We supply builders of robot welding cells. They want one floor-standing six-axis arm that welds and also handles the parts it welds.

1. Payload is 26 kg at the tool face. Reach is 1,801 mm from the vertical first axis to the wrist centre.
2. The first three axes turn at 175 deg/s or more, the last three at 380 deg/s or more. The arm swings at least 150 degrees either way about the vertical.
3. Repeatability is ±0.1 mm at full reach.
4. It mates with four M16 floor anchors on a 350 mm square, and with tools to ISO 9409-1-50-4-M6. A customer's wire feeder sits above the elbow on four M8 screws, 110 x 56 mm apart, in threads 16 mm deep.
5. The arm weighs no more than 360 kg. Its forearm is no wider than 210 mm, to work between fixtures.
6. It comes with a 350 A MIG torch and a gripper, both mounted at once. Parts are 95 to 105 mm wide and weigh up to 2.5 kg. A knock on the torch must stop the arm.
7. Supply is three-phase 200 V, with 6,600 W of motors in all. The separate cabinet's two cables plug in low at the back. No cable may drag round the foot as the arm turns.
8. With the power off, no axis sags, no part drops and no position is lost, even during service.
9. If control fails, the first three axes must meet stops before anything else, and damaged stops must be renewable.
10. It works in weld dust and spatter. Gear grease of the first three axes is changed without dismantling.
11. We need 400 a year. The maker has turning, milling, grinding, gear cutting, sheet metal, welding, moulding, printing and painting, and buys castings, forgings, extrusions, electronics and drive parts.

## Design

**What full stretch asks of the arm**

1. **Load case.** Stretched level, the tool face is 1.727 m ahead of the shoulder axis. The payload gives 26 × 9.81 × 1.727 = 440 N m. The links beyond the shoulder, an estimated 118 kg, add about 800 N m. The shoulder must therefore hold some 1,240 N m.

2. **Link lengths.** The shoulder stands 200 mm ahead of the waist axis. The upper arm is 750 mm, and the forearm 840 mm with a 140 mm offset. Reach is 200 + 750 + √(140² + 840²) = 1,801.6 mm. A parallel link could keep the 6.05 kg elbow motor down on the turret. It would save 6.05 × 9.81 × 0.75 = 45 N m, under 4% of the load, and its rods would get in the way of the elbow's 280 degree swing. I use an open chain.

**Turning without dragging cables**

3. **Waist.** A motor on the axis would block the way for cables and send them round the foot. I stand it 129 mm to the side, which leaves a 60 mm bore. Six cables of 6 to 16 mm fill about 19% of it.

4. **Where the gear pair goes.** The pinion and wheel (30 and 99 teeth) have 0.08 mm of backlash at 99 mm radius. After the reducer, that would be 0.08 / 99 × 1,801 = 1.5 mm at full reach. Ahead of the 36.75:1 reducer it is 0.04 mm. The reducer's main bearings are rated at 3,920 N m. The shoulder can put its 3,060 N m peak on them, and the 200 mm offset adds an estimated 700. That 3,760 is only 4% under the rating, so it must be worked out, and the shoulder's peak cut if need be. Full waist speed at full stretch would add some 570 more (155 kg m × 3.51² × 0.3 m), so the controller must keep the two peaks apart.

**Drives against their loads**

5. **Shoulder and elbow.** Each motor lies on its axis behind a cycloidal reducer. The waist's 2 kW motor would give the shoulder only 6.4 × 121 × 0.8 = 620 N m. A slower-rated 2 kW motor gives 12.7 × 121 × 0.8 = 1,229.

| Axis | Standing load with 26 kg | Rated / peak, N m | Speed, deg/s |
|---|---|---|---|
| Waist | none, upright axis | 620 / 1,850 | 201 |
| Shoulder | about 1,240 N m | 1,225 / 3,060 | 199 |
| Elbow | about 410 N m | 600 / 1,500 | 218 |
| Roll | load up to 278 mm off axis | 71 / 210 | 434 |
| Bend | load up to 200 mm off axis | 51 / 127 | 450 |
| Twist | load up to 102 mm off axis | 26 / 44 | 720 |

   The wrist distances are rated torque over 255 N. Every motor has a brake. The shoulder's holds 20 × 121 = 2,420 N m.

6. **A slim wrist.** A motor on the bend axis would add 122 mm to one side of the forearm, well past 210 mm. Two 400 W motors lie inside the forearm instead, 190 and 295 mm behind the wrist, with a belt down each side. One drives the bend reducer. The other drives the twist reducer through a cross shaft and mitre gears. Over the cover screws the forearm is 190 mm wide.

7. **Shoulder joint.** There are 15 M10 screws at 70 mm radius and 9 at 49 mm. At 40 kN each and friction of 0.15 they hold about 8,900 N m, against the 3,060 N m peak.

**Iron below, aluminium beyond the elbow**

8. **Links.** The base is grey iron, the turret and upper arm ductile iron. An aluminium upper arm of the same section would bend about 2.4 times as far (170 against 70 GPa). Beyond the elbow each kilogram costs the shoulder at least 7.4 N m, so elbow housing, forearm and wrist body are A356.

9. **Process.** The links are hollow, with rooms for motors and cables. At 400 a year, sand casting with cores suits them better than permanent steel dies or welding many plates. It asks for draft, generally 1 to 1.5 degrees, and 3 mm of stock on the main machined faces.

**Leads, crashes and grease**

10. **Leads.** Two conduits bow round the shoulder hub to the elbow. The wrist leads pass a 30 mm tube in the roll axis. The tool's lead runs through hollow wrist shafts to a slip ring in the flange.

11. **Memory.** The encoders count their turns without a battery, at a higher price. Encoders that live on cells in the base would lose their count as soon as a motor is unplugged for service.

12. **Stops.** At waist and elbow, structural steel pins of 28 and 16 mm in urethane jackets bend along a slot in a crash and are then renewed. A rigid lug would pass the blow into the casting. The shoulder has a urethane buffer behind and a screwed-on steel sleeve that meets a cast lug in front.

13. **Sealing.** Foam lies under the main covers. Lip seals and O-rings keep grease in. The first three reducers have plugged inlets and outlets, and the waist drains by hose to the socket plate.

**Two tools on one flange**

14. The torch sits ahead of the flange on a shock sensor, whose contact goes to the stop circuit. The gripper stands 260 mm to the side. With a 2.5 kg part it loads the twist axis by about 3.8 × 9.81 × 0.26 = 10 N m. Its pads close from 116 to 84 mm. At 200 N a jaw and friction of 0.5 they hold 200 N, against a part's 25 N. A spring brake keeps the grip.

**Making**

- Castings: milled on seats, drilled in jigs, painted.
- Gears: turned, ground, finish-hobbed.
- Shafts, rings and the larger tubes: turned, with ball bearing seats ground. The wrist's two thin guard tubes are bent.
- Brackets and cable clamps: milled from block.
- Covers and plates: laser cut; those too long for the tumbler have their edges broken on the mill.
- Bought: motors, reducers, bearings, belts, pulleys, mitre gears, seals, sockets, slip ring, gripper, sensor, torch.

**Assembly and service**

1. Fit the waist reducer and centre gear to the turret, lower it on the base, screw up from below, then add the guard tube.
2. Add the waist motor and the shoulder drive, then the upper arm.
3. Build the elbow with its drive and roll motor, and screw it to the arm.
4. Build forearm and wrist on a bench, then join them at the roll reducer.
5. Thread the leads from motor to socket, grease, close the covers and mount the tools.

Belts are tensioned at slotted motor mounts under screwed covers.

**Check against the brief**

1. Reach: met, 1,801 mm. Payload: to be tested. Standing at full stretch takes about 1,240 N m, slightly over the shoulder's rated 1,225, so long stops belong on the brake. A wire feeder above the elbow adds about 9 N m per kilogram. Slow work at full stretch can overheat the motor too: the heaviest cycle's rms torque, feeder included, must be worked out. If it passes 1,225 N m, a larger reducer with a higher ratio is needed, as the 6,600 W leave no room for a bigger motor. The load's centre must stay within 200 mm of the bend axis, about 75 mm ahead of the tool face.
2. Speeds: met, 199 and 434 deg/s at the slowest axes. Swing: met, ±170 degrees. With 26 kg at full reach the controller must ramp the shoulder over an estimated 0.45 s, or shoulder and elbow together over 0.7 s, to keep the roll bearing under 686 N m.
3. Repeatability: to be tested.
4. Floor, tool and feeder faces: met, four 18 mm holes on a 350 mm square, four M6 on a 50 mm circle, four M8 110 x 56 mm apart and 16 deep.
5. Mass: met, 320 kg, or 325 with tools. Width: met, 190 mm.
6. Torch, gripper and part sizes: met, 350 A and jaws from 84 to 116 mm. Stopping after a knock: to be tested. With the wrist bent, the torch's sleeve meets the forearm at some 150 degrees of twist, so the tool data must bar that.
7. Supply: met, 2 + 2 + 1.4 + 3 × 0.4 = 6.6 kW. Plugs: met, 100 mm up at the back. Cable route: met for the arm's leads, inside the waist; the feeder's current, gas and wire still need one that keeps off the foot.
8. Power off: brakes, grip and memory are provided; holding to be tested. During service: missed in part. An unplugged encoder keeps its turn count, but a motor or belt taken off frees its axis, which must be propped first. It also parts the encoder from the axis, whose position is then lost and must be set anew before the arm runs. This stays open: it takes an encoder on each joint's output, or the buyer's leave to set anew. Every axis but the waist needs a lock, sized for its standing load, that is screwed across the outside of its joint before such work. Each lock's plate and screws, and their seats on both links, have to be worked out.
9. Stops first: missed when the arm is low. On a level floor the elbow touches down with the upper arm about 119 degrees from upright, where 750 × cos 119° = −(470 − 109) mm. The shoulder's front stop comes only past 155 degrees, and a forearm swung down can strike the floor short of the elbow's stop, so the controller must limit the arm by pose. That fails with the controller, and a fixed stop that keeps the forearm off the floor would cost much of the elbow's swing. Will the buyer accept a separate safety monitor that cuts the drives? Crash energy: to be worked out at full speed with the motor still driving, then tested; pins or buffer that can't absorb it must grow. Renewal: missed at the shoulder's front lug, which is cast on the turret and has no cushion; only its sleeve can be changed. A screwed-on lug with a urethane cushion must replace it, placed to stop the upper arm just short of 119 degrees, which costs hardly any reach above a level floor. The sleeve must move nearer the shoulder axis with it, or the lug would stand in the folded forearm's way. The lug's seat and screws, the cushion and the sleeve's new place have to be worked out together, from the crash energy.
10. Grease access: met, with a small cap to take off at shoulder and elbow. Sealing: to be tested. Spatter: not shown; the bare conduits need a sleeve that stands it.
11. 400 a year: not costed. Small shrink voids are likely in elbow housing and forearm, so the first castings are X-rayed, and the risers changed where they show. Some cast edges need a file before painting.

**Where the arm can still fall, strike the floor or lose its position**

The model that follows has neither the joint locks nor the new shoulder lug. Both hold up its release, as do the buyer's answers on the forearm and on lost positions.

design.py (build123d, millimetres) builds the pieces and their assembly, and ends with product, the parts list, where each made piece names the folder of its shop programs. Its other words: bodies: what moves as one, the first standing still; joins: how the copies of a body hold; joints: a tree, each at 0 in the pose drawn; couples: gears, screws, belts and cables; cables: drawn only; order: each copy with the way it comes from, and how far; show: about six seconds of the product at work; stands: false if it is held, hung or bolted down; mounted: what a wall, door or bench holds; yearly: how many are made in a year; spec: the ratings, loads, sizes and flows of such a product; drives: what moves each axis; tools: tool points with their payload. Part 1 of 5:

FILE: design.py
"""Six-axis welding and handling arm: 26 kg payload, 1,801 mm reach, with a MIG torch and a two-finger gripper."""

import math
from functools import cache
from typing import NamedTuple

from build123d import *


# Each link has its own frame: X forward, Y to the robot's left, Z up. The robot faces -x.
SHOULDER_X, SHOULDER_Z = 200, 470
UPPER_ARM = 750
ELBOW_OFFSET = 140
FOREARM = 840
FLANGE_X = 125
LEAN, BEND = 45, 90

ON_BASE = Rot(0, 0, 180)
ON_ARM = ON_BASE * Pos(SHOULDER_X, 0, SHOULDER_Z) * Rot(0, -LEAN, 0)
ON_ELBOW = ON_ARM * Pos(0, 0, UPPER_ARM)
ON_FOREARM = ON_ELBOW * Pos(0, 0, ELBOW_OFFSET)
ON_WRIST = ON_FOREARM * Pos(FOREARM, 0, 0) * Rot(0, BEND, 0)

DRAFT = 1.5  # of the sand castings
STOCK = 3  # on their machined faces
LEAD = 0.6  # lead-in chamfer of pilots and seats
BREAK = 0.4  # chamfer of the milled edges that a hand meets
PLAY = 0.04  # comes off a pilot's diameter
WIDE_PLAY = 0.12  # off one over 120
TIGHT = 0.08  # goes onto that of a tube which is pressed into aluminium
GRIP = 0.01  # of a ball bearing's tight ring; its other ring slides
FLOAT = 0.5  # is left before the shoulder of a ring that floats
FOAM, GASKET = 1.5, 1  # the covers' gaskets, as cut and as squeezed
CORD, GROOVE_DEPTH = 3, 2.4  # of the O-rings, and of their grooves in a face
THIN_CORD, THIN_GROOVE_DEPTH = 1.5, 1.2  # the same, between the trunnion's pilot and its screws
PITCH = {3: 0.5, 4: 0.7, 5: 0.8, 6: 1.0, 8: 1.25, 10: 1.5, 12: 1.75, 16: 2.0, 25: 1.5}
CLEAR = {3: 3.4, 4: 4.5, 5: 5.5, 6: 6.6, 8: 9, 10: 11, 12: 13.5, 16: 18}
CAP_HEAD = {3: (5.5, 2.5), 4: (7, 3), 5: (8.5, 4), 6: (10, 5), 8: (13, 6), 10: (16, 8), 12: (18, 10), 16: (24, 14)}  # ISO 4762: across, key
BUTTON_HEAD = {3: (5.7, 1.65, 2), 4: (7.6, 2.2, 2.5), 5: (9.5, 2.75, 3), 6: (10.5, 3.3, 4)}  # ISO 7380: across, high, key
SUB = Mode.SUBTRACT


# ---------------------------------------------------------------- faces, outlines and plain features

def top(z, x=0, y=0):
    return Plane((x, y, z), (1, 0, 0), (0, 0, 1))


def bottom(z, x=0, y=0):
    return Plane((x, y, z), (1, 0, 0), (0, 0, -1))


def right(y, x=0, z=0):
    """A face that looks toward -Y; its own axes are X and Z."""
    return Plane((x, y, z), (1, 0, 0), (0, -1, 0))


def left(y, x=0, z=0):
    """A face that looks toward +Y; its own axes are X and -Z."""
    return Plane((x, y, z), (1, 0, 0), (0, 1, 0))


def front(x, y=0, z=0):
    """A face that looks toward +X; its own axes are Y and Z."""
    return Plane((x, y, z), (0, 1, 0), (1, 0, 0))


def rear(x, y=0, z=0):
    """A face that looks toward -X; its own axes are Y and -Z."""
    return Plane((x, y, z), (0, 1, 0), (-1, 0, 0))


def polar(radius, angle, x=0, y=0):
    return x + radius * math.cos(math.radians(angle)), y + radius * math.sin(math.radians(angle))


def round_y(radius, angle, y, x=0, z=0):
    """A face that looks away from an axis along Y, at an angle from X toward Z."""
    out = polar(1, angle)
    return Plane((x + radius * out[0], y, z + radius * out[1]), (0, 1, 0), (out[0], 0, out[1]))


def wall_face(x, y, heading, parting, z, draft=DRAFT):
    """A cast wall that leans in as it rises from a point on the parting; heading: the way that it faces."""
    out, lean = Vector(*polar(1, heading)), math.tan(math.radians(draft))
    return Plane(Vector(x, y, z) - out * (z - parting) * lean, (*polar(1, heading - 90), 0), out + (0, 0, lean))


def circle_of(pcd, count, start=0):
    return [polar(pcd / 2, start + 360 * k / count) for k in range(count)]


def grid(xs, ys):
    return [(x, y) for x in xs for y in ys]


def flipped(points):
    """The same points as the opposite face counts them."""
    return [(p[0], -p[1], *p[2:]) for p in points]


def corners(points):
    """A polygon's corners (x, y[, radius]) as the circles that round them, anticlockwise; a hollow corner has a negative radius."""
    if sum(a[0] * b[1] - b[0] * a[1] for a, b in zip(points, points[1:] + points[:1])) < 0:
        points = points[::-1]
    circles = []
    for before, here, after in zip(points[-1:] + points[:-1], points, points[1:] + points[:1]):
        radius = here[2] if len(here) > 2 else 0
        u, v = ((Vector(p[:2]) - Vector(here[:2])).normalized() for p in (before, after))
        centre = Vector(here[:2]) + (u + v) * (radius / abs(u.cross(v).Z)) if radius else Vector(here[:2])
        circles.append((centre.X, centre.Y, math.copysign(radius, v.cross(u).Z)))
    return circles


def oblong(x0, x1, y0, y1, radius=0):
    return corners([(x0, y0, radius), (x1, y0, radius), (x1, y1, radius), (x0, y1, radius)])


def grown(circles, by):
    return [(x, y, r + by) for x, y, r in circles]


def hollow(a, b, radius):
    """The hollow arc that leads from one circle of an outline to the next."""
    u, v, apart = abs(a[2] + radius), abs(b[2] + radius), math.dist(a[:2], b[:2])
    off = math.acos((u * u + apart * apart - v * v) / (2 * u * apart)) * (1 if b[2] < 0 else -1)
    return *polar(u, math.degrees(math.atan2(b[1] - a[1], b[0] - a[0]) + off), *a[:2]), -radius


def mirrored(circle):
    return -circle[0], *circle[1:]


def tangents(circles):
    """The straight runs of a band laid anticlockwise round the circles: start, end and outward direction of each."""
    runs = []
    for (x0, y0, r0), (x1, y1, r1) in zip(circles, circles[1:] + circles[:1]):
        out = math.degrees(math.atan2(y1 - y0, x1 - x0) - math.acos(max(-1, min(1, round((r0 - r1) / math.hypot(x1 - x0, y1 - y0), 12)))))
        runs.append((polar(r0, out, x0, y0), polar(r1, out, x1, y1), out))
    return runs


def outline(circles):
    """The face inside that band: arcs and their tangents."""
    if len(circles) == 1:
        return Face(Wire.make_circle(circles[0][2], top(0, *circles[0][:2])))
    runs, edges = tangents(circles), []
    for (x, y, r), (_, arrive, way_in), (leave, end, way_out) in zip(circles, runs[-1:] + runs[:-1], runs):
        if abs(r) > 1e-6:
            turn = (way_out - way_in) % 360 if r > 0 else -((way_in - way_out) % 360)
            edges.append(Edge.make_three_point_arc(arrive, polar(r, way_in + turn / 2, x, y), leave))
        if math.dist(leave, end) > 1e-4:
            edges.append(Edge.make_line(leave, end))
    return Face(Wire(edges))


def prism(face, circles, start, end):
    """An outline extruded between two heights over a face."""
    return Solid.extrude(face.offset(start) * outline(circles), face.z_dir * (end - start))


def rod(face, d, start, end, at=(0, 0)):
    return prism(face, [(*at, d / 2)], start, end)


def leaned(circles, rise, draft=DRAFT):
    """What draft leaves of an outline at a height over its foot."""
    return grown(circles, -abs(rise) * math.tan(math.radians(draft)))


def drafted(face, circles, start, end, edge=0, draft=DRAFT):
    """An outline drawn from one height to another with draft, and the far edge rounded."""
    with BuildPart() as part:
        loft([face.offset(start) * outline(circles), face.offset(end) * outline(leaned(circles, end - start, draft))], ruled=True)
        if edge:
            fillet(part.faces().sort_by(Axis(face.origin, face.z_dir))[-1 if end > start else 0].edges(), edge)
    return part.part


def turned(profile, face=Plane.XY):
    """A profile of (radius, height[, corner radius]) revolved about the face's normal."""
    section = Plane(face.origin, face.x_dir, -face.y_dir) * outline(corners(list(profile)))
    return Solid.revolve(section, 360, Axis(face.origin, face.z_dir))


def hexagon(across, turn=0):
    return [(*p, 0) for p in circle_of(across / math.cos(math.radians(30)), 6, turn)]


def eased(profile, by=0.5):
    """A turned profile with its square outer corners chamfered."""
    ring = [p[:2] for p in corners(profile)]
    out = []
    for before, here, after in zip(ring[-1:] + ring[:-1], ring, ring[1:] + ring[:1]):
        u, v = Vector(before) - Vector(here), Vector(after) - Vector(here)
        if here[0] and v.normalized().cross(u.normalized()).Z > 0.9 and min(u.length, v.length) > 2.2 * by:
            out += [tuple(Vector(here) + w.normalized() * by)[:2] for w in (u, v)]
        else:
            out.append(here)
    return out


def stepped(outside, inside=None):
    """A turned profile from lists of (diameter, from, to) along the axis."""
    inside = inside or [(0, outside[0][1], outside[-1][2])]
    return eased([(d / 2, z) for d, *ends in outside for z in ends] + [(d / 2, z) for d, *ends in inside for z in ends][::-1])


def inside_edges(part, body):
    """The edges where a body that was just added leaves the rest."""
    skin = body.shells()[0]
    return [e for e in part.edges(Select.NEW) if skin.distance_to(e.position_at(0.37)) < 0.01]


# ---------------------------------------------------------------- what is machined

class Holes(NamedTuple):
    """Like holes that enter a face. A tapped hole has its thread's diameter and length; sink is a counterbore's diameter, and its height over the face;
    the mouth of a hole that stays open is broken by a countersink."""
    name: str
    face: Plane
    at: list
    d: float
    depth: float
    kind: str = "drill"
    through: bool = False
    sink: tuple = ()
    point: float = 140
    broken: bool = False

    @property
    def core(self):
        """The drill's diameter."""
        return round(self.d - PITCH[self.d] + 0.01, 1) if self.kind == "tap" else self.d

    @property
    def drilled(self):
        """The depth of the drill's full diameter."""
        return self.depth + (0 if self.through else 2.5 * PITCH[self.d] if self.kind == "tap" else 1 if self.kind == "ream" else 0)

    def solids(self):
        point = 0 if self.through else self.core / 2 / math.tan(math.radians(self.point / 2))
        profile = [(0, 0.5), (self.d / 2, 0.5), (self.d / 2, -self.depth - 0.5 * self.through)]
        if self.sink:
            profile[:2] = [(0, self.sink[1]), (self.sink[0] / 2, self.sink[1]), (self.sink[0] / 2, 0), (self.d / 2, 0)]
        if self.broken:
            profile[1:2] = [(self.d / 2 + BREAK + 0.5, 0.5), (self.d / 2, -BREAK)]
        if self.kind == "tap" and not self.through:
            profile += [(self.core / 2, -self.depth), (self.core / 2, -self.drilled)]
        if self.kind == "ream":
            profile[-1] = (self.d / 2, -self.drilled)
        hole = turned(profile + [(0, profile[-1][1] - point)])
        return [hole.moved(place) for place in self.places()]

    def places(self, above=0):
        return [Location(self.face) * Pos(x, y, above) for x, y in self.at]

    def threads(self):
        return [{"male": False, "d": self.d, "pitch": PITCH[self.d], "from": tuple(p.position), "to": tuple((p * Pos(0, 0, -self.depth)).position)} for p in self.places()]


def tapped(name, face, at, d, depth, through=False, broken=False):
    return Holes(name, face, at, d, depth, "tap", through, broken=broken)


def cleared(name, face, at, screw, depth, sink=0):
    """Through holes for screws whose heads bear on the face; sink: the height of their counterbores."""
    return Holes(name, face, at, CLEAR[screw], depth, "drill", True, (CAP_HEAD[screw][0] + (1 if screw < 8 else 2), sink) if sink else ())


def reamed(name, face, at, d, depth, through=False):
    return Holes(name, face, at, d, depth, "ream", through)


def dowel_holes(face, at, pin):
    """Each takes half of a dowel."""
    return reamed("dowel", face, at, pin[0], pin[1] / 2 + 0.5)


class StopPin(NamedTuple):
    """A mild steel pin with a urethane jacket on the length that stands out. It is seated under a slot; in a crash it bends along that slot, takes the energy, and is renewed."""
    d: float
    seated: float
    free: float
    swing: float
    jacket: float
    height: float

    def cuts(self, face):
        slot = [(x, 0, self.d / 2 + 1) for x in (-self.swing, self.swing)]
        floor = face.offset(-self.free)
        seat = Holes("stop pin seat", floor, [(0, 0)], self.d, self.seated, "ream", point=118) if self.d <= 25 else Seat("stop pin seat", floor.offset(-self.seated), self.d, self.seated)
        return [Pocket("stop pin slot", floor, slot, self.free), seat]

    @property
    def profile(self):
        return stepped([(self.d - PLAY, -self.free - self.seated, self.height)])

    @property
    def jacket_bore(self):
        """Some 3% under the pin, so that it grips."""
        return round(0.97 * self.d * 2) / 2


class Seat(NamedTuple):
    """A round seat, bore or spot face, cut from its floor up to a height. A fit has a lead-in at that height."""
    name: str
    face: Plane
    d: float
    height: float
    fit: bool = False

    def solids(self):
        r, h = self.d / 2, self.height
        mouth = [(r, h - LEAD), (r + LEAD, h), (0, h)] if self.fit else [(r, h), (0, h)]
        return [turned([(0, 0), (r, 0), *mouth], self.face)]


class Pocket(NamedTuple):
    """An outline milled from its floor up to a height; an island is a pilot that stays at the face's origin."""
    name: str
    face: Plane
    circles: list
    height: float
    island: float = 0

    def solids(self):
        room = prism(self.face, self.circles, 0, self.height)
        return [room.cut(rod(self.face, self.island, 0, self.height)) if self.island else room]


class Chamfer(NamedTuple):
    """Breaks the edge that an outline makes on a face: round a boss, or at the mouth of a hollow."""
    name: str
    face: Plane
    circles: list
    mouth: bool = False

    def solids(self):
        if self.mouth:
            return [drafted(self.face, grown(self.circles, BREAK + 0.1), 0.1, -BREAK - 0.1, draft=45)]
        return [prism(self.face, grown(self.circles, 2), -BREAK - 1, 0.1).cut(drafted(self.face, grown(self.circles, 1), -BREAK - 1, 0.1, draft=45))]


def mouth_of(cut, height):
    """The chamfer of a seat or pocket that opens at a height over its floor."""
    return Chamfer(cut.name, cut.face.offset(height), [(0, 0, cut.d / 2)] if isinstance(cut, Seat) else cut.circles, True)


def machine(cuts):
    """Takes the cuts out of the part that is being built."""
    stage = lambda cut: 2 if isinstance(cut, Holes) else isinstance(cut, Chamfer) or isinstance(cut, Seat) and cut.fit
    for k in range(3):  # faces, fits and chamfers, holes
        if tools := [solid for cut in cuts if stage(cut) == k for solid in cut.solids()]:
            add(tools, mode=SUB)


def revolved(profile, cuts=()):
    """A round piece about Z."""
    with BuildPart() as part:
        with BuildSketch(Plane.XZ):
            add(outline(corners(profile)))
        revolve(axis=Axis.Z)
        machine(cuts)
    return part.part


def plate(circles, thickness, holes=(), windows=()):
    """A flat piece on z = 0; holes: (diameter, places)."""
    with BuildPart() as part:
        with BuildSketch():
            add(outline(circles))
            for d, places in holes:
                with Locations(*places):
                    Circle(d / 2, mode=SUB)
            for window in windows:
                add(outline(window), mode=SUB)
        extrude(amount=thickness)
    return part.part


# ================================================================ the drives' mounting faces

class Motor(NamedTuple):
    """A servo motor: flange face at z = 0, shaft toward +z, sockets toward +x. The wrist motors' are drawn with their low angled plugs on."""
    square: float
    body: float
    flange: float
    stator: float  # lengths of the three sections
    brake: float
    encoder: float
    pilot: float
    pilot_h: float
    pcd: float
    screw: int
    shaft: float
    shaft_l: float
    key: float
    end_screw: int
    rotor: float
    socket: float

    @property
    def bolts(self):
        return circle_of(self.pcd, 4, 45)

    @property
    def holes(self):
        return cleared("motor screws", bottom(-self.flange), self.bolts, self.screw, self.flange)

    @property
    def end_hole(self):
        return tapped("shaft end", top(self.shaft_l), [(0, 0)], self.end_screw, 2.5 * self.end_screw)


WAIST_MOTOR = Motor(100, 100, 10, 110, 44, 50, 95, 3, 115, 8, 19, 55, 6, 8, 56, 20)
SHOULDER_MOTOR = Motor(130, 118, 12, 110, 38, 33, 110, 6, 145, 8, 22, 55, 8, 8, 76, 22)
ELBOW_MOTOR = Motor(100, 100, 10, 100, 38, 31, 95, 3, 115, 8, 19, 55, 6, 6, 58, 20)
WRIST_MOTOR = Motor(60, 60, 7, 64, 28, 23, 50, 3, 70, 4, 14, 30, 5, 5, 31, 11)

WAIST_CASE_BOLTS, WAIST_OUTPUT_BOLTS = circle_of(236, 14, 180 / 14), circle_of(130, 12, 15)
WAIST_PILOT, WAIST_OUTPUT, WAIST_BORE = 214, 180, 73
SHOULDER_CASE_BOLTS, SHOULDER_PILOT, SHOULDER_OUTPUT = circle_of(204, 16, 11.25), 186, 160
SHOULDER_GROUPS, SHOULDER_ROWS = (90, 210, 330), ((70, 5, 18), (49, 3, 26))  # three groups; each row's radius, screws and angle between them
SHOULDER_OUTPUT_BOLTS = [polar(r, group + step * (k - (count - 1) / 2)) for group in SHOULDER_GROUPS for r, count, step in SHOULDER_ROWS for k in range(count)]
ELBOW_CASE_BOLTS, ELBOW_OUTPUT_BOLTS = circle_of(170, 16, 11.25), circle_of(90, 12, 15)
ELBOW_FLANGE, ELBOW_PILOT, ELBOW_OUTPUT, ADAPTER_PILOT = 186, 140, 128, 152
ROLL_CASE_BOLTS, ROLL_OUTPUT_BOLTS, ROLL_FLANGE, ROLL_OUTPUT = circle_of(134, 12, 15), circle_of(84, 8, 22.5), 146, 104
BEND_CASE_BOLTS, BEND_OUTPUT_BOLTS, BEND_FLANGE, BEND_PILOT, BEND_OUTPUT = circle_of(96, 8), circle_of(36, 8, 22.5), 107, 86, 68
TWIST_CASE_BOLTS, TWIST_OUTPUT_BOLTS, TWIST_PILOT, TWIST_OUTPUT = circle_of(68, 6), circle_of(42, 8, 22.5), 60, 52
TRUNNION_BOLTS = circle_of(61, 6)
# Each link is centred by a pilot and clocked by a diamond pin on its reducer's output.
WAIST_DOWEL, SHOULDER_DOWEL, ELBOW_DOWEL, ROLL_DOWEL, BEND_DOWEL, TWIST_DOWEL = [(80, 0)], [(0, -62)], [(56, 0)], [(42, 0)], [(-22, 0)], [(12, 0)]
OUTPUT_PIN, WRIST_PIN, TOOL_PIN = (8, 20), (5, 14), (4, 10)  # diameter and length of the dowels and diamond pins
WAIST_DRAIN = [(0, -65)]  # the waist reducer's lowest grease port


# ================================================================ base

FOOT, FOOT_PAD, FOOT_T, FOOT_RELIEF = 400, 104, 22, 6
ANCHORS = grid((-175, 175), (-175, 175))
DRUM_R, DRUM_TOP, DRUM_WALL = 193, 194, 14
DECK_UNDER, DECK_TOP = 108, 130
NECK_HALF, BOX_HALF, BOX_FRONT, BOX_REAR, BOX_TOP, BOX_WALL = 128, 192, -216, -416, 162, 10
SLOPE_ANGLE = 60
SLOPE = Plane((-380, 0, 100), (0, -1, 0), (-math.sin(math.radians(SLOPE_ANGLE)), 0, math.cos(math.radians(SLOPE_ANGLE))))  # the socket face
BOX_PLAN = corners([(BOX_REAR, -BOX_HALF, 18), (BOX_FRONT, -BOX_HALF, 18), (BOX_FRONT, -NECK_HALF, 8), (-100, -NECK_HALF, 18),
                    (-100, NECK_HALF, 18), (BOX_FRONT, NECK_HALF, 8), (BOX_FRONT, BOX_HALF, 18), (BOX_REAR, BOX_HALF, 18)])
SOCKET_PLATE_SCREWS = grid((-165, -45, 45, 165), (-55, 55))
LID, LID_SCREWS = top(BOX_TOP, -281, 124), grid((-36, 36), (-49, 49))
SOCKET_WINDOW, LID_WINDOW = oblong(-166, 166, -46, 46, 11), oblong(-30, 30, -44, 44, 7)
RATING_PAD, RATING_SCREWS = wall_face(-312, BOX_HALF + 2, 90, FOOT_RELIEF, 52, 1), grid((-47, 47), (-29, 29))
EARTH_PAD = rear(BOX_REAR - 6, 168, 23)
WAIST_STOP, WAIST_STOP_PIN = Plane((-212, 0, BOX_TOP + 2), (0, 1, 0), (0, 0, 1)), StopPin(28, 40, 30, 22, 36, 18)  # the dog meets it at 172 degrees
BASE_TRUNK_PAD, TRUNK_SCREWS = bottom(DECK_UNDER, -112), [(0, -45), (0, 45)]
LABEL_PAD, LABEL_HOLES = wall_face(198, 0, 0, FOOT_RELIEF, 118, 1), grid((-36, 36), (-17, 17))
INSPECTION_HOLE = left(194, -11, 178)  # the plug's seat, milled into the top of its rib
TUBE_SCREWS = circle_of(92, 4, 45)

BASE_CUTS = [
    *(Pocket("foot pad", bottom(0), oblong(x - 64, x + 64, y - 64, y + 64, 12), STOCK + 1) for x, y in grid((FOOT_PAD / 2 - FOOT / 2, FOOT / 2 - FOOT_PAD / 2), (FOOT_PAD / 2 - FOOT / 2, FOOT / 2 - FOOT_PAD / 2))),
    Seat("screw face under the deck", bottom(DECK_UNDER), 160, STOCK + 1),
    Seat("O-ring seat of the guard tube", bottom(DECK_UNDER + GROOVE_DEPTH), WAIST_BORE + 2.6 * CORD, GROOVE_DEPTH),
    Seat("reducer seat", top(DECK_TOP), WAIST_OUTPUT, 4, True),
    Seat("guard tube bore", top(DECK_UNDER + 1), WAIST_BORE, DECK_TOP - DECK_UNDER - 1, True),
    *(Seat("anchor spot face", top(FOOT_T, *p), 32, 3) for p in ANCHORS),
    Pocket("earth face", top(FOOT_RELIEF - 1), oblong(EARTH_PAD.origin.X - 18, EARTH_PAD.origin.X, 138, 199, 8.5), 37),
    Pocket("inspection plug seat", top(INSPECTION_HOLE.origin.Z - 12, *tuple(INSPECTION_HOLE.origin)[:2]), oblong(-28, 28, 0, 18, 8.5), 27),
    cleared("anchor holes", bottom(0), ANCHORS, 16, FOOT_T + 2),
    WAIST_OUTPUT_HOLES := cleared("reducer screws", bottom(DECK_UNDER), WAIST_OUTPUT_BOLTS, 12, DECK_TOP - DECK_UNDER),
    tapped("guard tube screws", bottom(DECK_UNDER), TUBE_SCREWS, 5, 12),
    Holes("way of the drain nipple", bottom(DECK_UNDER), flipped(WAIST_DRAIN), 14, DECK_TOP - DECK_UNDER, through=True),
    dowel_holes(top(DECK_TOP), WAIST_DOWEL, OUTPUT_PIN),
    *WAIST_STOP_PIN.cuts(WAIST_STOP),
]
BASE_HOLES = [
    DECK_DRAINS := Holes("deck drains", top(DECK_TOP - 2), circle_of(300, 8, 22.5), 8, DECK_TOP - DECK_UNDER - 6, through=True),
    tapped("lid screws", LID, LID_SCREWS, 4, BOX_WALL, True),
    tapped("socket plate screws", SLOPE, SOCKET_PLATE_SCREWS, 5, BOX_WALL, True),
    tapped("rating plate screws", RATING_PAD, RATING_SCREWS, 3, 7),
    tapped("label pad threads", LABEL_PAD, LABEL_HOLES, 3, 6),
    tapped("trunk clamp screws", BASE_TRUNK_PAD, TRUNK_SCREWS, 5, 11),
]
EARTH_THREAD, INSPECTION_THREAD = tapped("earth screw", EARTH_PAD, [(0, 0)], 8, 17, True), tapped("inspection hole", INSPECTION_HOLE, [(0, 0)], 10, 21, True)


def connector_box(wall=0):
    with BuildPart() as box:
        add(drafted(Plane.XY, grown(BOX_PLAN, -wall), FOOT_RELIEF, BOX_TOP - wall))
        split(bisect_by=SLOPE.offset(-wall), keep=Keep.BOTTOM)
        fillet(box.faces().sort_by(Axis.Z)[-1].edges(), 3 if wall else 4)
        if wall:
            add(drafted(Plane.XY, grown(BOX_PLAN, -wall), FOOT_RELIEF, -14))
    return box.part


@cache
def base_skin():
    inset, near, far = FOOT / 2 - 3, FOOT / 2 - FOOT_PAD, FOOT / 2
    pads = [oblong(*sorted((x * near, x * far)), *sorted((y * near, y * far)), 14) for x, y in grid((-1, 1), (-1, 1))]
    with BuildPart() as base:
        add(connector_box())
        add(rod(Plane.XY, 2 * DRUM_R - 20, DECK_UNDER, DRUM_TOP), mode=SUB)
        add(turned([(0, FOOT_RELIEF), (DRUM_R + 2, FOOT_RELIEF), (DRUM_R + 2, FOOT_T - 2), (DRUM_R, FOOT_T + 6, 8), (DRUM_R - 4.5, DRUM_TOP, 3), (DRUM_R - 4.5 - DRUM_WALL, DRUM_TOP, 3),
                    (DRUM_R - 7 - DRUM_WALL, DECK_TOP - 2, 8), (106, DECK_TOP - 2, 8), (99, DECK_TOP + 4), (0, DECK_TOP + 4)], Plane.XY.rotated((0, 0, 180))))
        add(drafted(Plane.XY, oblong(-inset, inset, -inset, inset, 14), FOOT_RELIEF, FOOT_T - 1))
        add([*(drafted(Plane.XY, pad, FOOT_RELIEF, FOOT_T + 2, 1.5) for pad in pads), *(drafted(Plane.XY, pad, FOOT_RELIEF, -STOCK, draft=2) for pad in pads)])
        add([drafted(Plane.XY, oblong(178, 199.5, -52, 52, 7), FOOT_RELIEF, 88, 1.5, draft=1),  # label pads at the front
             drafted(Plane.XY, oblong(177, 198, -50, 50, 7), FOOT_RELIEF, 148, 2, draft=1),
             drafted(Plane.XY, oblong(-29, 7, 180, 199, 7), FOOT_RELIEF, 191, 2, draft=1),  # rib under the inspection hole
             drafted(Plane.XY, oblong(BOX_REAR - 6 - STOCK, -400, 150, 187, 7), FOOT_RELIEF, 40, 3),  # earth boss
             drafted(Plane.XY, oblong(-370, -254, 176, BOX_HALF + 2, 7), FOOT_RELIEF, 92, 2, draft=1),  # pad of the rating plate
             drafted(WAIST_STOP, oblong(-44, 44, -22, 22, 16), -8, 0)])
        add([drafted(top(0, *p), [(0, 0, 10)], FOOT_T + 2, FOOT_RELIEF - 1) for p in [(206, 80), (206, -80), (80, 206), (80, -206)]], mode=SUB)  # notches for locating pins
    return base.part


@cache
def base_core():
    """The room under the ribbed deck and in the connector box."""
    inner = DRUM_R - DRUM_WALL
    rib = corners([(92, DECK_UNDER + 9), (92, DECK_UNDER - 8), (inner - 12, 22), (inner + 6, 22), (inner + 6, DECK_UNDER + 9)])
    with BuildPart() as room:
        add(connector_box(BOX_WALL))
        add([prism(LID, LID_WINDOW, -BOX_WALL - 2, 0), prism(SLOPE, SOCKET_WINDOW, -BOX_WALL - 2, 0)])
        add([turned([(0, DECK_UNDER + 1), (DRUM_R - 1, DECK_UNDER + 1, 4), (DRUM_R - 3, DRUM_TOP), (0, DRUM_TOP)]), drafted(WAIST_STOP, oblong(-48, 48, -36, 28, 16), 0, -78, 6)], mode=SUB)
        add(turned([(0, -16), (inner + 0.4, -16), (inner + 1, FOOT_RELIEF), (inner - 2, DECK_UNDER + 4, 10), (88, DECK_UNDER + 4, 6), (80, DECK_UNDER - STOCK), (33, DECK_UNDER - STOCK), (32, DECK_TOP + 20), (0, DECK_TOP + 20)]))
        add([*(prism(right(0), rib, -6, 6).rotate(Axis.Z, angle) for angle in (0, 45, 90, 135, 225, 270, 315)), drafted(BASE_TRUNK_PAD, oblong(-12, 12, -58, 58, 8), -8, 0)], mode=SUB)
    return room.part


def base_casting():
    with BuildPart() as casting:
        add(base_skin())
        add(base_core(), mode=SUB)
    return casting.part


def make_base():
    with BuildPart() as base:
        add(base_casting())
        machine([*BASE_CUTS, *BASE_HOLES, EARTH_THREAD, INSPECTION_THREAD])
    return base.part


# ================================================================ turret

TURRET_R, TURRET_UNDER, TURRET_FLOOR, TURRET_LIP, TURRET_TOP, TURRET_WALL = 223, 200, 213, 229, 322, 12
CHEEK_X = 254
HUB_R, HUB_UNDER, HUB_TOP, GEAR_ROOM_R, GEAR_ROOF = 129, 186, 284, 104, 254
WAIST_MODULE, WAIST_PINION, WAIST_WHEEL, WAIST_MOTOR_ANGLE = 2, 30, 99, 111
WAIST_MOTOR_AT = polar(WAIST_MODULE * (WAIST_PINION + WAIST_WHEEL) / 2, WAIST_MOTOR_ANGLE)
RING_R, RING_RIGHT, RING_LEFT, RING_MOUTH_R = 122, -85, 50, 86
SHOULDER_SEAT_Y, SHOULDER_MOTOR_Y = -62, 20
SHOULDER_AXIS = left(0, SHOULDER_X, SHOULDER_Z)
TURRET_PLAN = [(CHEEK_X - 20, -70, 20), (CHEEK_X - 170, 42, 170), (0, 0, TURRET_R), (-166, 176, 20), (0, 0, TURRET_R)]
SIDE_PAD_Y, SIDE_PAD_HOLES = 229, grid((60, -10), (-242, -304))
CLAMP_PAD, CLAMP_SCREWS = right(-226), [(-32, 250), (-32, 298)]
EYE_POST, REAR_LUG_ANGLE = top(TURRET_TOP, 40, 203), -140
STOP_POST = top(330, *polar(228, REAR_LUG_ANGLE))  # the shoulder's rear stop: the back of the upper arm lands on its buffer
STOP_NOSE_X, STOP_NOSE_UNDER = CHEEK_X + 31, 260  # the shoulder's front stop: its nose is one flat, down to where the stop sleeve meets it
TOWER, TOWER_SCREWS = top(372, -27, -72), [(-24, 0), (24, 0)]  # carries the lifting lug
DOG, DOG_PLAN, DOG_SCREWS = bottom(TURRET_UNDER + 2, 217), oblong(-13, 13, -48, 48, 7), [(0, -33), (0, 33)]
DECK_SCREWS = [(-168, 178), (-128, 190), *(polar(209, a) for a in (175, 200, 226, 256))]
PORT_WALL, _, PORT_HEADING = tangents(TURRET_PLAN)[2]
PORT_FACE = wall_face(*PORT_WALL, PORT_HEADING, TURRET_UNDER, 292, 1.1)
PORTS = [(-72, 0), (-112, 0)]
TRUNK_PAD = top(HUB_TOP - 3, -55)
LEAD_CLAMP, LEAD_CLAMP_D, LEAD_CLAMP_REACH = top(HUB_TOP - 3, 56, 55), 15, 17  # holds the shoulder motor's leads
GREASE_PORTS = [top(HUB_TOP - 4, -82, -28), top(HUB_TOP - 4, 26, 92), top(SHOULDER_Z + 112, SHOULDER_X, -24)]  # the waist's inlet and vent, the shoulder's outlet
RING_EYE = top(SHOULDER_Z + 102, SHOULDER_X - 36, 6)  # a lifting thread
BOSS_FOOT, MOTOR_BOSS, STOP_POST_PLAN = TURRET_UNDER + 2, oblong(-54, 54, -54, 54, 16), [(0, 0, 17)]
TOWER_PLAN, TOWER_HEIGHT = oblong(-36, 36, -18, 20, 8), 110
SIDE_RIBS, SIDE_RIB_HALF, SIDE_RIB_TOP = sorted({x for x, _ in SIDE_PAD_HOLES}), 10, 316

TURRET_CUTS = [
    Seat("waist reducer face", bottom(HUB_UNDER), 2 * HUB_R + 8, STOCK + 1),
    Seat("waist reducer pilot", bottom(HUB_UNDER + 19), WAIST_PILOT, 19, True),
    Seat("face over the centre gear's screws", bottom(251), 126, 3),
    Seat("centre gear bearing seat", bottom(262), 95 + GRIP, 11, True),
    Seat("relief over the bearing", bottom(264), 86, 4),
    Pocket("stop dog seat", DOG, grown(DOG_PLAN, 0.2), 3),
    Seat("guard tube seal seat", top(HUB_TOP - 9), 85, 9, True),
    Pocket("waist motor face", top(HUB_TOP, *WAIST_MOTOR_AT), oblong(-58, 58, -58, 58, 12), STOCK + 1),
    Seat("waist motor pilot", top(HUB_TOP - 4, *WAIST_MOTOR_AT), WAIST_MOTOR.pilot, 4, True),
    Pocket("tower top", TOWER, oblong(-42, 42, -28, 28, 11), 4),
    Seat("eye post face", EYE_POST, 40, 4),
    Seat("stop post face", STOP_POST, 36, 4),
    *(Seat("grease port spot face", port, 18, 12) for port in GREASE_PORTS),
    Seat("lifting thread's spot face", RING_EYE, 22, 16),
    RING_FACE := Seat("ring face", right(RING_RIGHT, SHOULDER_X, SHOULDER_Z), 2 * RING_R + 4, STOCK + 1),
    RING_RECESS := Seat("shoulder reducer face", right(SHOULDER_SEAT_Y, SHOULDER_X, SHOULDER_Z), 224, SHOULDER_SEAT_Y - RING_RIGHT),
    Seat("shoulder reducer pilot", right(SHOULDER_SEAT_Y + 23, SHOULDER_X, SHOULDER_Z), SHOULDER_PILOT, 23, True),
    Pocket("clamp plate face", CLAMP_PAD, oblong(-66, -2, 232, 334, 11), 5),
    Seat("shoulder motor face", SHOULDER_AXIS.offset(SHOULDER_MOTOR_Y), 168, STOCK + 3),
    Seat("shoulder motor pilot", SHOULDER_AXIS.offset(SHOULDER_MOTOR_Y - 7), SHOULDER_MOTOR.pilot, 7, True),
    Seat("shoulder seal seat", SHOULDER_AXIS.offset(-2), 62, SHOULDER_MOTOR_Y - 5, True),
    Pocket("side pad face", left(SIDE_PAD_Y), oblong(-26, 76, -324, -194, 11), 5),
    Chamfer("hub", bottom(HUB_UNDER), [(0, 0, HUB_R + 1.5)]),
    Chamfer("waist motor face", top(HUB_TOP, *WAIST_MOTOR_AT), leaned(MOTOR_BOSS, HUB_TOP - BOSS_FOOT)),
    Chamfer("tower top", TOWER, leaned(TOWER_PLAN, TOWER_HEIGHT, 1)),
    Chamfer("stop post face", STOP_POST, leaned(STOP_POST_PLAN, STOP_POST.origin.Z - TURRET_UNDER)),
    Chamfer("ring face", RING_FACE.face, [(0, 0, RING_R)]),
    mouth_of(RING_RECESS, RING_RECESS.height),
    *(Chamfer("side pad face", left(SIDE_PAD_Y, x), corners([(-SIDE_RIB_HALF, -TURRET_UNDER, 1), (SIDE_RIB_HALF, -TURRET_UNDER, 1), (SIDE_RIB_HALF - 2, -SIDE_RIB_TOP, 2), (2 - SIDE_RIB_HALF, -SIDE_RIB_TOP, 2)])) for x in SIDE_RIBS),
    tapped("waist reducer screws", bottom(HUB_UNDER), WAIST_CASE_BOLTS, 10, 19),
    tapped("stop dog screws", DOG, DOG_SCREWS, 10, TURRET_FLOOR - TURRET_UNDER - 2, True),
    tapped("waist motor screws", top(HUB_TOP, *WAIST_MOTOR_AT), WAIST_MOTOR.bolts, 8, 13),
    tapped("lifting lug screws", TOWER, TOWER_SCREWS, 10, 19),
    tapped("eye post stud", EYE_POST, [(0, 0)], 12, 24),
    tapped("buffer stud", STOP_POST, [(0, 0)], 10, 21),
    tapped("deck screws", top(TURRET_TOP), DECK_SCREWS, 5, 10),
    tapped("trunk clamp screws", TRUNK_PAD, TRUNK_SCREWS, 5, 11),
    tapped("lead clamp screw", LEAD_CLAMP, [(0, 0)], 5, 11),
    tapped("lifting thread", RING_EYE, [(0, 0)], 10, 16, broken=True),
    *(tapped("grease port", port, [(0, 0)], 10, 20, True) for port in GREASE_PORTS),
    tapped("shoulder reducer screws", right(SHOULDER_SEAT_Y, SHOULDER_X, SHOULDER_Z), SHOULDER_CASE_BOLTS, 10, 23),
    tapped("clamp plate screws", CLAMP_PAD, CLAMP_SCREWS, 8, 20, True),
    tapped("shoulder motor screws", SHOULDER_AXIS.offset(SHOULDER_MOTOR_Y), circle_of(SHOULDER_MOTOR.pcd, 4), 8, 15),
    tapped("side pad threads", left(SIDE_PAD_Y), SIDE_PAD_HOLES, 8, 16, broken=True),
    tapped("user ports", PORT_FACE, PORTS, 12, TURRET_WALL, True),
]
TURRET_DRAINS = Holes("floor drains", top(TURRET_FLOOR), [polar(160, a) for a in (35, 70, 150, 210, 255, 310)], 8, TURRET_FLOOR - TURRET_UNDER, through=True)


def under_front(radius, z):
    """Where the turret's front stands out over the drum, its floor rises at 29 degrees."""
    return turned([(radius, z), polar(70, 29, radius, z), (radius + 70, z - 20), (radius, z - 20)]).split(front(0))


@cache
def turret_skin():
    with BuildPart() as turret:
        add(drafted(Plane.XY, TURRET_PLAN, TURRET_UNDER, SHOULDER_Z - 30, draft=1.1))
        add(under_front(TURRET_R + 1, TURRET_UNDER), mode=SUB)
        add([drafted(Plane.XY, oblong(-52, 82, 190, SIDE_PAD_Y - 4, 12), TURRET_UNDER, 340), drafted(Plane.XY, oblong(-58, 0, -230, -190, 8), TURRET_UNDER, 340)])
        add(drafted(Plane.XY, grown(TURRET_PLAN, 2 - TURRET_WALL), SHOULDER_Z, TURRET_FLOOR, 4, draft=1).cut(under_front(TURRET_R + 3, TURRET_FLOOR)), mode=SUB)
        # the wall sweeps down from the ring, and is open on the right for the upper arm
        add([prism(front(0), corners([(260, TURRET_TOP), (180, TURRET_TOP, 80), (22, 396), (22, 500), (260, 500)]), 0, 300),
             prism(Plane.XY, oblong(-300, 100, -260, 260), TURRET_TOP, 500),
             drafted(Plane.XY, oblong(-12, 300, -260, -80, 8), 460, TURRET_LIP, 3, draft=1)], mode=SUB)
        add(turned([(0, RING_RIGHT - STOCK), (RING_R, RING_RIGHT - STOCK), (RING_R - 2, -8, 110), (RING_MOUTH_R + 9, RING_LEFT, 5), (0, RING_LEFT)], SHOULDER_AXIS))
        add([turned([(0, HUB_UNDER - STOCK), (HUB_R + 1.5, HUB_UNDER - STOCK), (HUB_R + 2, TURRET_UNDER), (HUB_R + 6, TURRET_UNDER), (HUB_R + 6, TURRET_FLOOR), (HUB_R + 1, TURRET_FLOOR + 5, 5),
                     (HUB_R, HUB_TOP - 6, 12), (HUB_R - 30, HUB_TOP - 3), (58, HUB_TOP - 3), (54, HUB_TOP), (0, HUB_TOP)]),
             drafted(top(0, *WAIST_MOTOR_AT), MOTOR_BOSS, BOSS_FOOT, HUB_TOP + STOCK, 1)])
        add([prism(right(0), corners([(64, BOSS_FOOT), (TURRET_R - 10, BOSS_FOOT), (CHEEK_X - 9, BOSS_FOOT + 18), (CHEEK_X - 14, 400), (92, 440), (70, 300)]), 38, 60),  # web and rib under the ring
             prism(front(0), corners([(-50, 260), (50, 260), (20, 405), (-50, 405)]), 106, 122)])
        add([drafted(Plane.XY, oblong(SHOULDER_X - 20, SHOULDER_X + 20, -82, -52, 5), SHOULDER_Z + 100, SHOULDER_Z + 146, 2),  # zero marks on the ring
             drafted(front(0, 0, SHOULDER_Z), oblong(-82, -22, -14, 14, 5), SHOULDER_X + 100, SHOULDER_X + 128, 2),
             drafted(front(0, 0, SHOULDER_Z), oblong(-26, 16, -40, 22, 6), SHOULDER_X + 85, SHOULDER_X + 118, 2),
             drafted(TOWER, TOWER_PLAN, -TOWER_HEIGHT, 2, draft=1),
             prism(right(0), corners([(CHEEK_X - 12, TURRET_LIP - 3), (CHEEK_X + 8, TURRET_LIP - 3, 2), (CHEEK_X + 9, STOP_NOSE_UNDER - 4), (STOP_NOSE_X, STOP_NOSE_UNDER, 2), (STOP_NOSE_X, 296, 3), (CHEEK_X - 12, 296)]), 52, 79),  # the shoulder's front stop
             *(drafted(Plane.XY, oblong(x - SIDE_RIB_HALF, x + SIDE_RIB_HALF, 200, SIDE_PAD_Y + 4, 5), TURRET_UNDER, SIDE_RIB_TOP, 2, draft=1) for x in SIDE_RIBS)])
        add([*(drafted(Plane.XY.rotated((0, 0, angle)), corners([(214, -44, 4), (reach, -22, 6), (reach, 22, 6), (214, 44, 4)]), TURRET_UNDER, TURRET_LIP - 2, 2)
               for angle, reach in [(-50, 240), (REAR_LUG_ANGLE, 244)]),  # lugs for the transport frame
             drafted(Plane.XY.rotated((0, 0, 41)), corners([(250, -34, 3), (283, -12, 5), (283, 12, 5), (250, 34, 3)]), 224, 241, 2),
             drafted(Plane.XY, oblong(-180, -108, 186, 214, 6), TURRET_UNDER, 250, 2),
             drafted(EYE_POST, [(0, 0, 19)], BOSS_FOOT - TURRET_TOP, 2), drafted(STOP_POST, STOP_POST_PLAN, TURRET_UNDER - STOP_POST.origin.Z, 2),
             *(drafted(Plane.XY, [(x, y, 10)], BOSS_FOOT, TURRET_TOP, draft=1) for x, y in DECK_SCREWS)])
    return turret.part


@cache
def turret_cores():
    """The gear room under the hub, the bore of the ring, and the window in the front wall."""
    seat, motor = SHOULDER_SEAT_Y - STOCK, SHOULDER_MOTOR_Y + STOCK
    with BuildPart() as gears:
        add(turned([(0, 160), (GEAR_ROOM_R - 1, 160), (GEAR_ROOM_R, TURRET_UNDER), (GEAR_ROOM_R, GEAR_ROOF + 10, 5), (64, GEAR_ROOF + 10, 4), (56, GEAR_ROOF - 5), (44, GEAR_ROOF - 5), (44, GEAR_ROOF + 5), (36, GEAR_ROOF + 5), (35, HUB_TOP + 25), (0, HUB_TOP + 25)]))
        add(turned([(0, 216), (38, 216, 3), (38, HUB_TOP), (37, HUB_TOP + 25), (0, HUB_TOP + 25)], top(0, *WAIST_MOTOR_AT)))
    with BuildPart() as ring:
        add(turned([(0, -112), (109, -112), (108, seat), (90, seat), (89, -34), (96, -32, 2), (92, -12, 12), (28, -6), (28, motor), (RING_MOUTH_R - 2, motor), (RING_MOUTH_R, RING_LEFT + 2), (0, RING_LEFT + 2)], SHOULDER_AXIS))
    with BuildPart() as window:
        add(prism(front(0), [(38, 264, 26), (116, 245, 8)], 180, 270))
    return gears.part, ring.part, window.part


def turret_casting():
    with BuildPart() as casting:
        add(turret_skin())
        add(list(turret_cores()), mode=SUB)
    return casting.part


def make_turret():
    with BuildPart() as turret:
        add(turret_casting())
        machine([*TURRET_CUTS, TURRET_DRAINS])
    return turret.part


# ================================================================ upper arm

ARM_INNER, ARM_PARTING, ARM_FLOOR, ARM_OUTER, ARM_WALL = -92, -124, -156, -190, 9
SHOULDER_HUB, ELBOW_HUB = (0, 0, 134), (0, UPPER_ARM, 93)
ARM_FRONT, ARM_BACK = hollow((0, 0, 122), ELBOW_HUB, 1000), hollow(ELBOW_HUB, (0, 0, 106), 3600)
ARM_SIDE = [SHOULDER_HUB, hollow(SHOULDER_HUB, ARM_FRONT, 120), ARM_FRONT, ELBOW_HUB, ARM_BACK, mirrored(hollow(SHOULDER_HUB, mirrored(ARM_BACK), 400))]
ARM_OPENINGS = [(-18, 303, 50), (-18, 414, 42), (-18, 545, 42)]
CHANNEL = grown([(0, 0, 122), ARM_FRONT, ELBOW_HUB, hollow(ELBOW_HUB, (0, 0, 110), 3000)], -20)
SHOULDER_FACE_Y, ELBOW_FACE_Y = -116, -112  # the reducers' outputs
SHOULDER_HEADS, ELBOW_HEADS, CAP_Y = right(-142), right(-138, 0, UPPER_ARM), -153
SHOULDER_CAP_SCREWS, ELBOW_CAP_SCREWS = circle_of(44, 3, 30), circle_of(124, 4, 45)
SHOULDER_STOP, STOP_BOSS, STOP_BOSS_HEIGHT, STOP_BOSS_DRAFT = left(ARM_INNER + 5, -22, 232), [(0, 0, 27)], 9, 10
ELBOW_STOP_R = 105
ELBOW_STOP, ELBOW_STOP_PIN = left(ARM_INNER, 0, UPPER_ARM - ELBOW_STOP_R), StopPin(16, 24, 14, 11, 22, 11)  # the housing's rib meets it 1 degree past the folded limit and 3 past the other
STOP_PAD, STOP_PAD_PLUG = [(-22, 232, 20), (-52, 140, 6), (32, 140, 6), (34, 226, 8)], tapped("plug in the pad", left(ARM_INNER + 2, -9, 168), [(0, 0)], 10, ARM_WALL + 2, True)
HUB_BORES = [tapped("shoulder grease inlet", right(CAP_Y), [(0, 0)], 16, SHOULDER_FACE_Y - CAP_Y, True),
             tapped("elbow grease inlet", ELBOW_HEADS, [(0, 0)], 16, ELBOW_FACE_Y - ELBOW_HEADS.origin.Y, True)]  # the input screws pass through them
HUB_PORTS = [tapped("lifting thread", round_y(SHOULDER_HUB[2], angle, -104), [(0, 0)], 10, 16) for angle in (29, -71)]


def arm_edge(arc, z, inset):
    """X of the beam's front or back edge at a height."""
    return arc[0] - math.copysign(math.sqrt((inset - arc[2]) ** 2 - (z - arc[1]) ** 2), arc[0])


def screw_pocket(angle):
    """The kidney round one group of the shoulder's screws."""
    (far, many, step), (near, few, gap) = SHOULDER_ROWS
    wide, narrow = step * (many - 1) / 2, gap * (few - 1) / 2
    return [(*polar(far, angle - wide), 11), (0, 0, far + 11), (*polar(far, angle + wide), 11), (*polar(near, angle + narrow), 11), (0, 0, 11 - near), (*polar(near, angle - narrow), 11)]


ARM_COVER_SCREWS = [(arm_edge(arc, z, 14.5), z) for arc in (ARM_FRONT, ARM_BACK) for z in (256, 396, 534)]

ARM_CUTS = [
    Seat("shoulder reducer seat", left(SHOULDER_FACE_Y), SHOULDER_OUTPUT, 4, True),
    Seat("elbow reducer seat", left(ELBOW_FACE_Y, 0, UPPER_ARM), ELBOW_OUTPUT, 4, True),
    *(Seat("core plug seat", left(ARM_INNER - ARM_WALL - 1, x, z), d, ARM_WALL + 1, True) for x, z, d in ARM_OPENINGS),
    Seat("stop sleeve face", SHOULDER_STOP, 54, 4),
    *(ELBOW_STOP_CUTS := ELBOW_STOP_PIN.cuts(ELBOW_STOP)),
    dowel_holes(left(SHOULDER_FACE_Y), flipped(SHOULDER_DOWEL), OUTPUT_PIN),
    dowel_holes(left(ELBOW_FACE_Y, 0, UPPER_ARM), ELBOW_DOWEL, OUTPUT_PIN),
    *(SCREW_POCKETS := [Pocket("screw pocket", SHOULDER_HEADS, screw_pocket(angle), 17) for angle in SHOULDER_GROUPS]),
    *(CAP_SEATS := [Seat("shoulder cap seat", right(CAP_Y), 60, 4), Seat("elbow cap seat", right(CAP_Y, 0, UPPER_ARM), 137, 5)]),
    ELBOW_SCREW_FACE := Seat("elbow screw face", ELBOW_HEADS, 111, 16),
    Chamfer("stop sleeve face", SHOULDER_STOP, leaned(STOP_BOSS, STOP_BOSS_HEIGHT, STOP_BOSS_DRAFT)),
    mouth_of(ELBOW_STOP_CUTS[0], ELBOW_STOP_PIN.free),
    *(mouth_of(cut, cut.face.origin.Y - ARM_FLOOR) for cut in SCREW_POCKETS + CAP_SEATS),
    mouth_of(ELBOW_SCREW_FACE, ELBOW_HEADS.origin.Y - CAP_Y),
]
ARM_TIES = Holes("holes that tie the casting to the fixture", right(ARM_FLOOR), [(x + way * 12, z) for x, z, _ in ARM_OPENINGS for way in (1, -1)], 7, ARM_WALL, through=True)
ARM_HOLES = [
    *HUB_PORTS,
    *HUB_BORES,
    SHOULDER_OUTPUT_HOLES := cleared("shoulder screws", SHOULDER_HEADS, SHOULDER_OUTPUT_BOLTS, 10, SHOULDER_FACE_Y - SHOULDER_HEADS.origin.Y),
    ELBOW_OUTPUT_HOLES := cleared("elbow screws", ELBOW_HEADS, ELBOW_OUTPUT_BOLTS, 10, ELBOW_FACE_Y - ELBOW_HEADS.origin.Y),
    tapped("shoulder cap screws", right(CAP_Y), SHOULDER_CAP_SCREWS, 4, 9),
    tapped("elbow cap screws", right(CAP_Y, 0, UPPER_ARM), ELBOW_CAP_SCREWS, 4, 9),
    tapped("cover screws", right(ARM_OUTER), ARM_COVER_SCREWS, 5, 10),
    tapped("stop sleeve screw", SHOULDER_STOP, [(0, 0)], 12, ARM_WALL + 5, True),
    STOP_PAD_PLUG,
]


@cache
def arm_skin():
    crest = corners([(ARM_OUTER + 14, -200), (ARM_OUTER + 14, 40, 400), (ARM_OUTER, 160, 400), (ARM_OUTER, 640, 300), (ARM_FLOOR - 6, 790, 200), (ARM_FLOOR - 4, 900), (-220, 900), (-220, -200)])
    pads = [(oblong(-97, -75, 600, 644, 6), 24), (oblong(-17, 17, -SHOULDER_HUB[2] - 2, -120, 3), 24)]  # for the elbow's zero mark, and for the gate
    with BuildPart() as arm:
        add(drafted(right(0), ARM_SIDE, -ARM_PARTING, -ARM_OUTER + 1))
        add(prism(front(0), crest, -200, 200), mode=SUB)
        fillet([e for e in arm.edges(Select.NEW) if e.center().Y < ARM_FLOOR], 8)
        add(drafted(right(0), ARM_SIDE, -ARM_PARTING, -ARM_INNER, 16))
        add([turned([(0, ARM_PARTING + 2), (SHOULDER_HUB[2] - 3, ARM_PARTING + 2), (SHOULDER_HUB[2] - 4, RING_RIGHT - 4, 3), (0, RING_RIGHT - 4)], left(0)),
             turned([(0, ARM_INNER - 16), (90, ARM_INNER - 16), (88.5, -82, 3), (0, -82)], left(0, 0, UPPER_ARM)),
             drafted(SHOULDER_STOP, STOP_BOSS, -STOP_BOSS_HEIGHT, 2, draft=STOP_BOSS_DRAFT), drafted(right(ARM_INNER), STOP_PAD, 4, -2, draft=20),
             *(drafted(right(0), pad, -ARM_PARTING, -ARM_PARTING + way * half, 2) for pad, half in pads for way in (1, -1)),
             *(drafted(right(0), [(*polar(129, angle), 11)], -ARM_PARTING, -RING_RIGHT + 5, 2) for angle in (-13, 128))])  # zero marks
        add([drafted(right(0), CHANNEL, -ARM_OUTER + 2, -ARM_FLOOR, 2.5, draft=3),
             turned([(0, SHOULDER_FACE_Y + 4), (96, SHOULDER_FACE_Y + 4, 2), (98, -97, 2), (113, -97, 2), (115, -80), (0, -80)], left(0)),
             turned([(0, ELBOW_FACE_Y + 4), (79, ELBOW_FACE_Y + 4, 2), (81, -80), (0, -80)], left(0, 0, UPPER_ARM))], mode=SUB)
        add([turned([(0, ARM_FLOOR), (92, ARM_FLOOR, 30), (124, ARM_OUTER + 8), (126, ARM_OUTER - 1), (0, ARM_OUTER - 1)], left(0)),
             drafted(ELBOW_HEADS, [(0, 0, 52)], 30, STOCK, 2, draft=3)], mode=SUB)
    return arm.part


@cache
def arm_core():
    """The hollow of the beam, with the three openings and the mouth toward the shoulder that hold its core."""
    low, high = (-8, 192, 64), (-8, 572, 54)
    side = [low, hollow(low, high, 1000), high, hollow(high, low, 3600)]
    with BuildPart() as room:
        add([drafted(right(0), side, -ARM_PARTING, -ARM_INNER + ARM_WALL, 8), drafted(right(0), side, -ARM_PARTING, -ARM_FLOOR - ARM_WALL + 1, 8)])
        add([*(drafted(left(0, x, z), [(0, 0, d / 2 - 1.5)], ARM_PARTING, ARM_INNER + 22) for x, z, d in ARM_OPENINGS),
             drafted(right(0), oblong(-54, 34, 152, 206, 14), -ARM_PARTING, -ARM_OUTER + 15)])
    return room.part


def arm_casting():
    with BuildPart() as casting:
        add(arm_skin())
        add(arm_core(), mode=SUB)
    return casting.part


def make_upper_arm():
    with BuildPart() as arm:
        add(arm_casting())
        machine([*ARM_CUTS, ARM_TIES, *ARM_HOLES])
    return arm.part


# ================================================================ elbow housing

ELBOW_LOBE, ROLL_LOBE, ELBOW_WALL = (0, 0, 109), (138, 64, 81), 10
ELBOW_RIM_Y, ELBOW_RIGHT, ELBOW_LEFT = -78, -68, 164
ELBOW_SIDE = [ELBOW_LOBE, hollow(ELBOW_LOBE, ROLL_LOBE, 180), ROLL_LOBE, hollow(ROLL_LOBE, ELBOW_LOBE, 400)]
ELBOW_COVER_SCREWS = [*(polar(20 - r, a, x, z) for (x, z, r), a in zip(ELBOW_SIDE[1::2], (124, -81))), *(polar(89, a) for a in (180, 225, 268)), *(polar(61, a, *ROLL_LOBE[:2]) for a in (-55, 0, 55, 112))]
ROLL_AXIS = front(0, 0, ELBOW_OFFSET)
BARREL_R, BARREL_REAR, BARREL_FRONT = 88, -3, 226
BARREL_WALL = 11  # thick enough to feed the accessory pad's ribs
BARREL_CAP, BARREL_CAP_R, BARREL_CAP_SCREWS = rear(BARREL_REAR - 6, 0, ELBOW_OFFSET + 25), 38, circle_of(64, 4, 45)
ELBOW_SEAT_Y, ROLL_SEAT_X = -46, 214
GLAND, GLAND_R, GLAND_SCREWS = right(-76, 192, 58), 43, circle_of(70, 4)
ELBOW_WINDOW, BARREL_WINDOW, GLAND_WINDOW = grown(ELBOW_SIDE, -26), 52, [(-4, 4, 26), (4, -4, 26)]
ACCESSORY_PAD, ACCESSORY_RIBS, ACCESSORY_ROWS = top(ELBOW_OFFSET + 88), (56, 166), (-28, 28)
ACCESSORY_DEPTH = 16  # of its threads, each of which ends in a boss inside the barrel
BRACKET_PAD, BRACKET_SCREWS, BRACKET_DOWELS = left(112), [(178, -59.5), (178, -70.5)], [(178, -50), (178, -80)]  # the roll motor's bracket slides on the dowels to tension its belt
ELBOW_CLAMP_AT, CLAMP_POST = (140, 28), 40  # the post of the clamp that holds the forearm's leads
OUTLET_Y, OUTLET_ANGLE, OUTLET_LENGTH = -36, -67.5, 32  # the elbow reducer's grease outlet
LOBE_PORT = tapped("plug in the small lobe", round_y(ROLL_LOBE[2] - 1, -32, 50, *ROLL_LOBE[:2]), [(0, 0)], 10, ELBOW_WALL + 1, True)
STOP_RIB = [(*polar(ELBOW_STOP_R, 1), 8), (0, 0, ELBOW_STOP_R + 8), (*polar(ELBOW_STOP_R, 57), 8), (0, 0, 8 - ELBOW_STOP_R)]
ELBOW_POSTS = [polar(89, a) for a in (113, 142, 293, 322)]  # for a bracket over the cover

ELBOW_CUTS = [
    Seat("adapter face", right(ELBOW_SEAT_Y), ELBOW_FLANGE + 2, ELBOW_SEAT_Y - ELBOW_RIM_Y + 1),
    Seat("adapter pilot", right(-18), ADAPTER_PILOT, -18 - ELBOW_SEAT_Y, True),
    Seat("gland face", GLAND, 2 * GLAND_R + 2, 4),
    Seat("barrel face", ROLL_AXIS.offset(BARREL_FRONT), 166, 12),
    Seat("roll reducer seat", ROLL_AXIS.offset(ROLL_SEAT_X), ROLL_FLANGE, BARREL_FRONT - ROLL_SEAT_X, True),
    Pocket("cover face", left(ELBOW_LEFT), flipped(ELBOW_SIDE)[::-1], STOCK + 1),
    Seat("bracket face", left(BRACKET_PAD.origin.Y, *ROLL_LOBE[:2]), 107, STOCK + 1),
    tapped("elbow reducer screws", right(ELBOW_SEAT_Y), ELBOW_CASE_BOLTS, 8, 26, True),
    tapped("gland screws", GLAND, GLAND_SCREWS, 5, 12),
    tapped("roll reducer screws", ROLL_AXIS.offset(ROLL_SEAT_X), ROLL_CASE_BOLTS, 5, 16, True),
    tapped("cover screws", left(ELBOW_LEFT), flipped(ELBOW_COVER_SCREWS), 4, 8),
    tapped("posts", left(ELBOW_LEFT), flipped(ELBOW_POSTS), 6, 9),
    tapped("bracket screws", BRACKET_PAD, BRACKET_SCREWS, 5, 12),
    BRACKET_DOWEL_HOLES := reamed("bracket dowels", BRACKET_PAD, BRACKET_DOWELS, 5, 9),
]
ELBOW_HOLES = [
    tapped("cap screws", BARREL_CAP, BARREL_CAP_SCREWS, 5, BARREL_WALL + 10, True),
    SIDE_THREADS := tapped("side threads", right(ELBOW_RIGHT), [(118, 22), (134, 66), (94, 74)], 6, ELBOW_WALL, True),
    ACCESSORY_THREADS := tapped("accessory threads", ACCESSORY_PAD, grid(ACCESSORY_RIBS, ACCESSORY_ROWS), 8, ACCESSORY_DEPTH),
    CLAMP_POST_THREAD := tapped("clamp post", right(ELBOW_RIGHT), [ELBOW_CLAMP_AT], 5, ELBOW_WALL, True),
    Holes("way of the grease outlet", round_y(ELBOW_LOBE[2], OUTLET_ANGLE, OUTLET_Y), [(0, 0)], 12.5, ELBOW_LOBE[2] - ADAPTER_PILOT / 2 + 3, through=True),
    LOBE_PORT,
]


def barrel(wall=0):
    rear_x, front_x = (BARREL_REAR + wall, ROLL_SEAT_X - 16) if wall else (BARREL_REAR, BARREL_FRONT + STOCK)
    return turned([(0, rear_x - 4), (74 - wall, rear_x + 4, 8), (BARREL_R - wall, 70, 200), (BARREL_R - wall, 160, 150), (81 - wall / 2, front_x, 3), (0, front_x)], ROLL_AXIS)
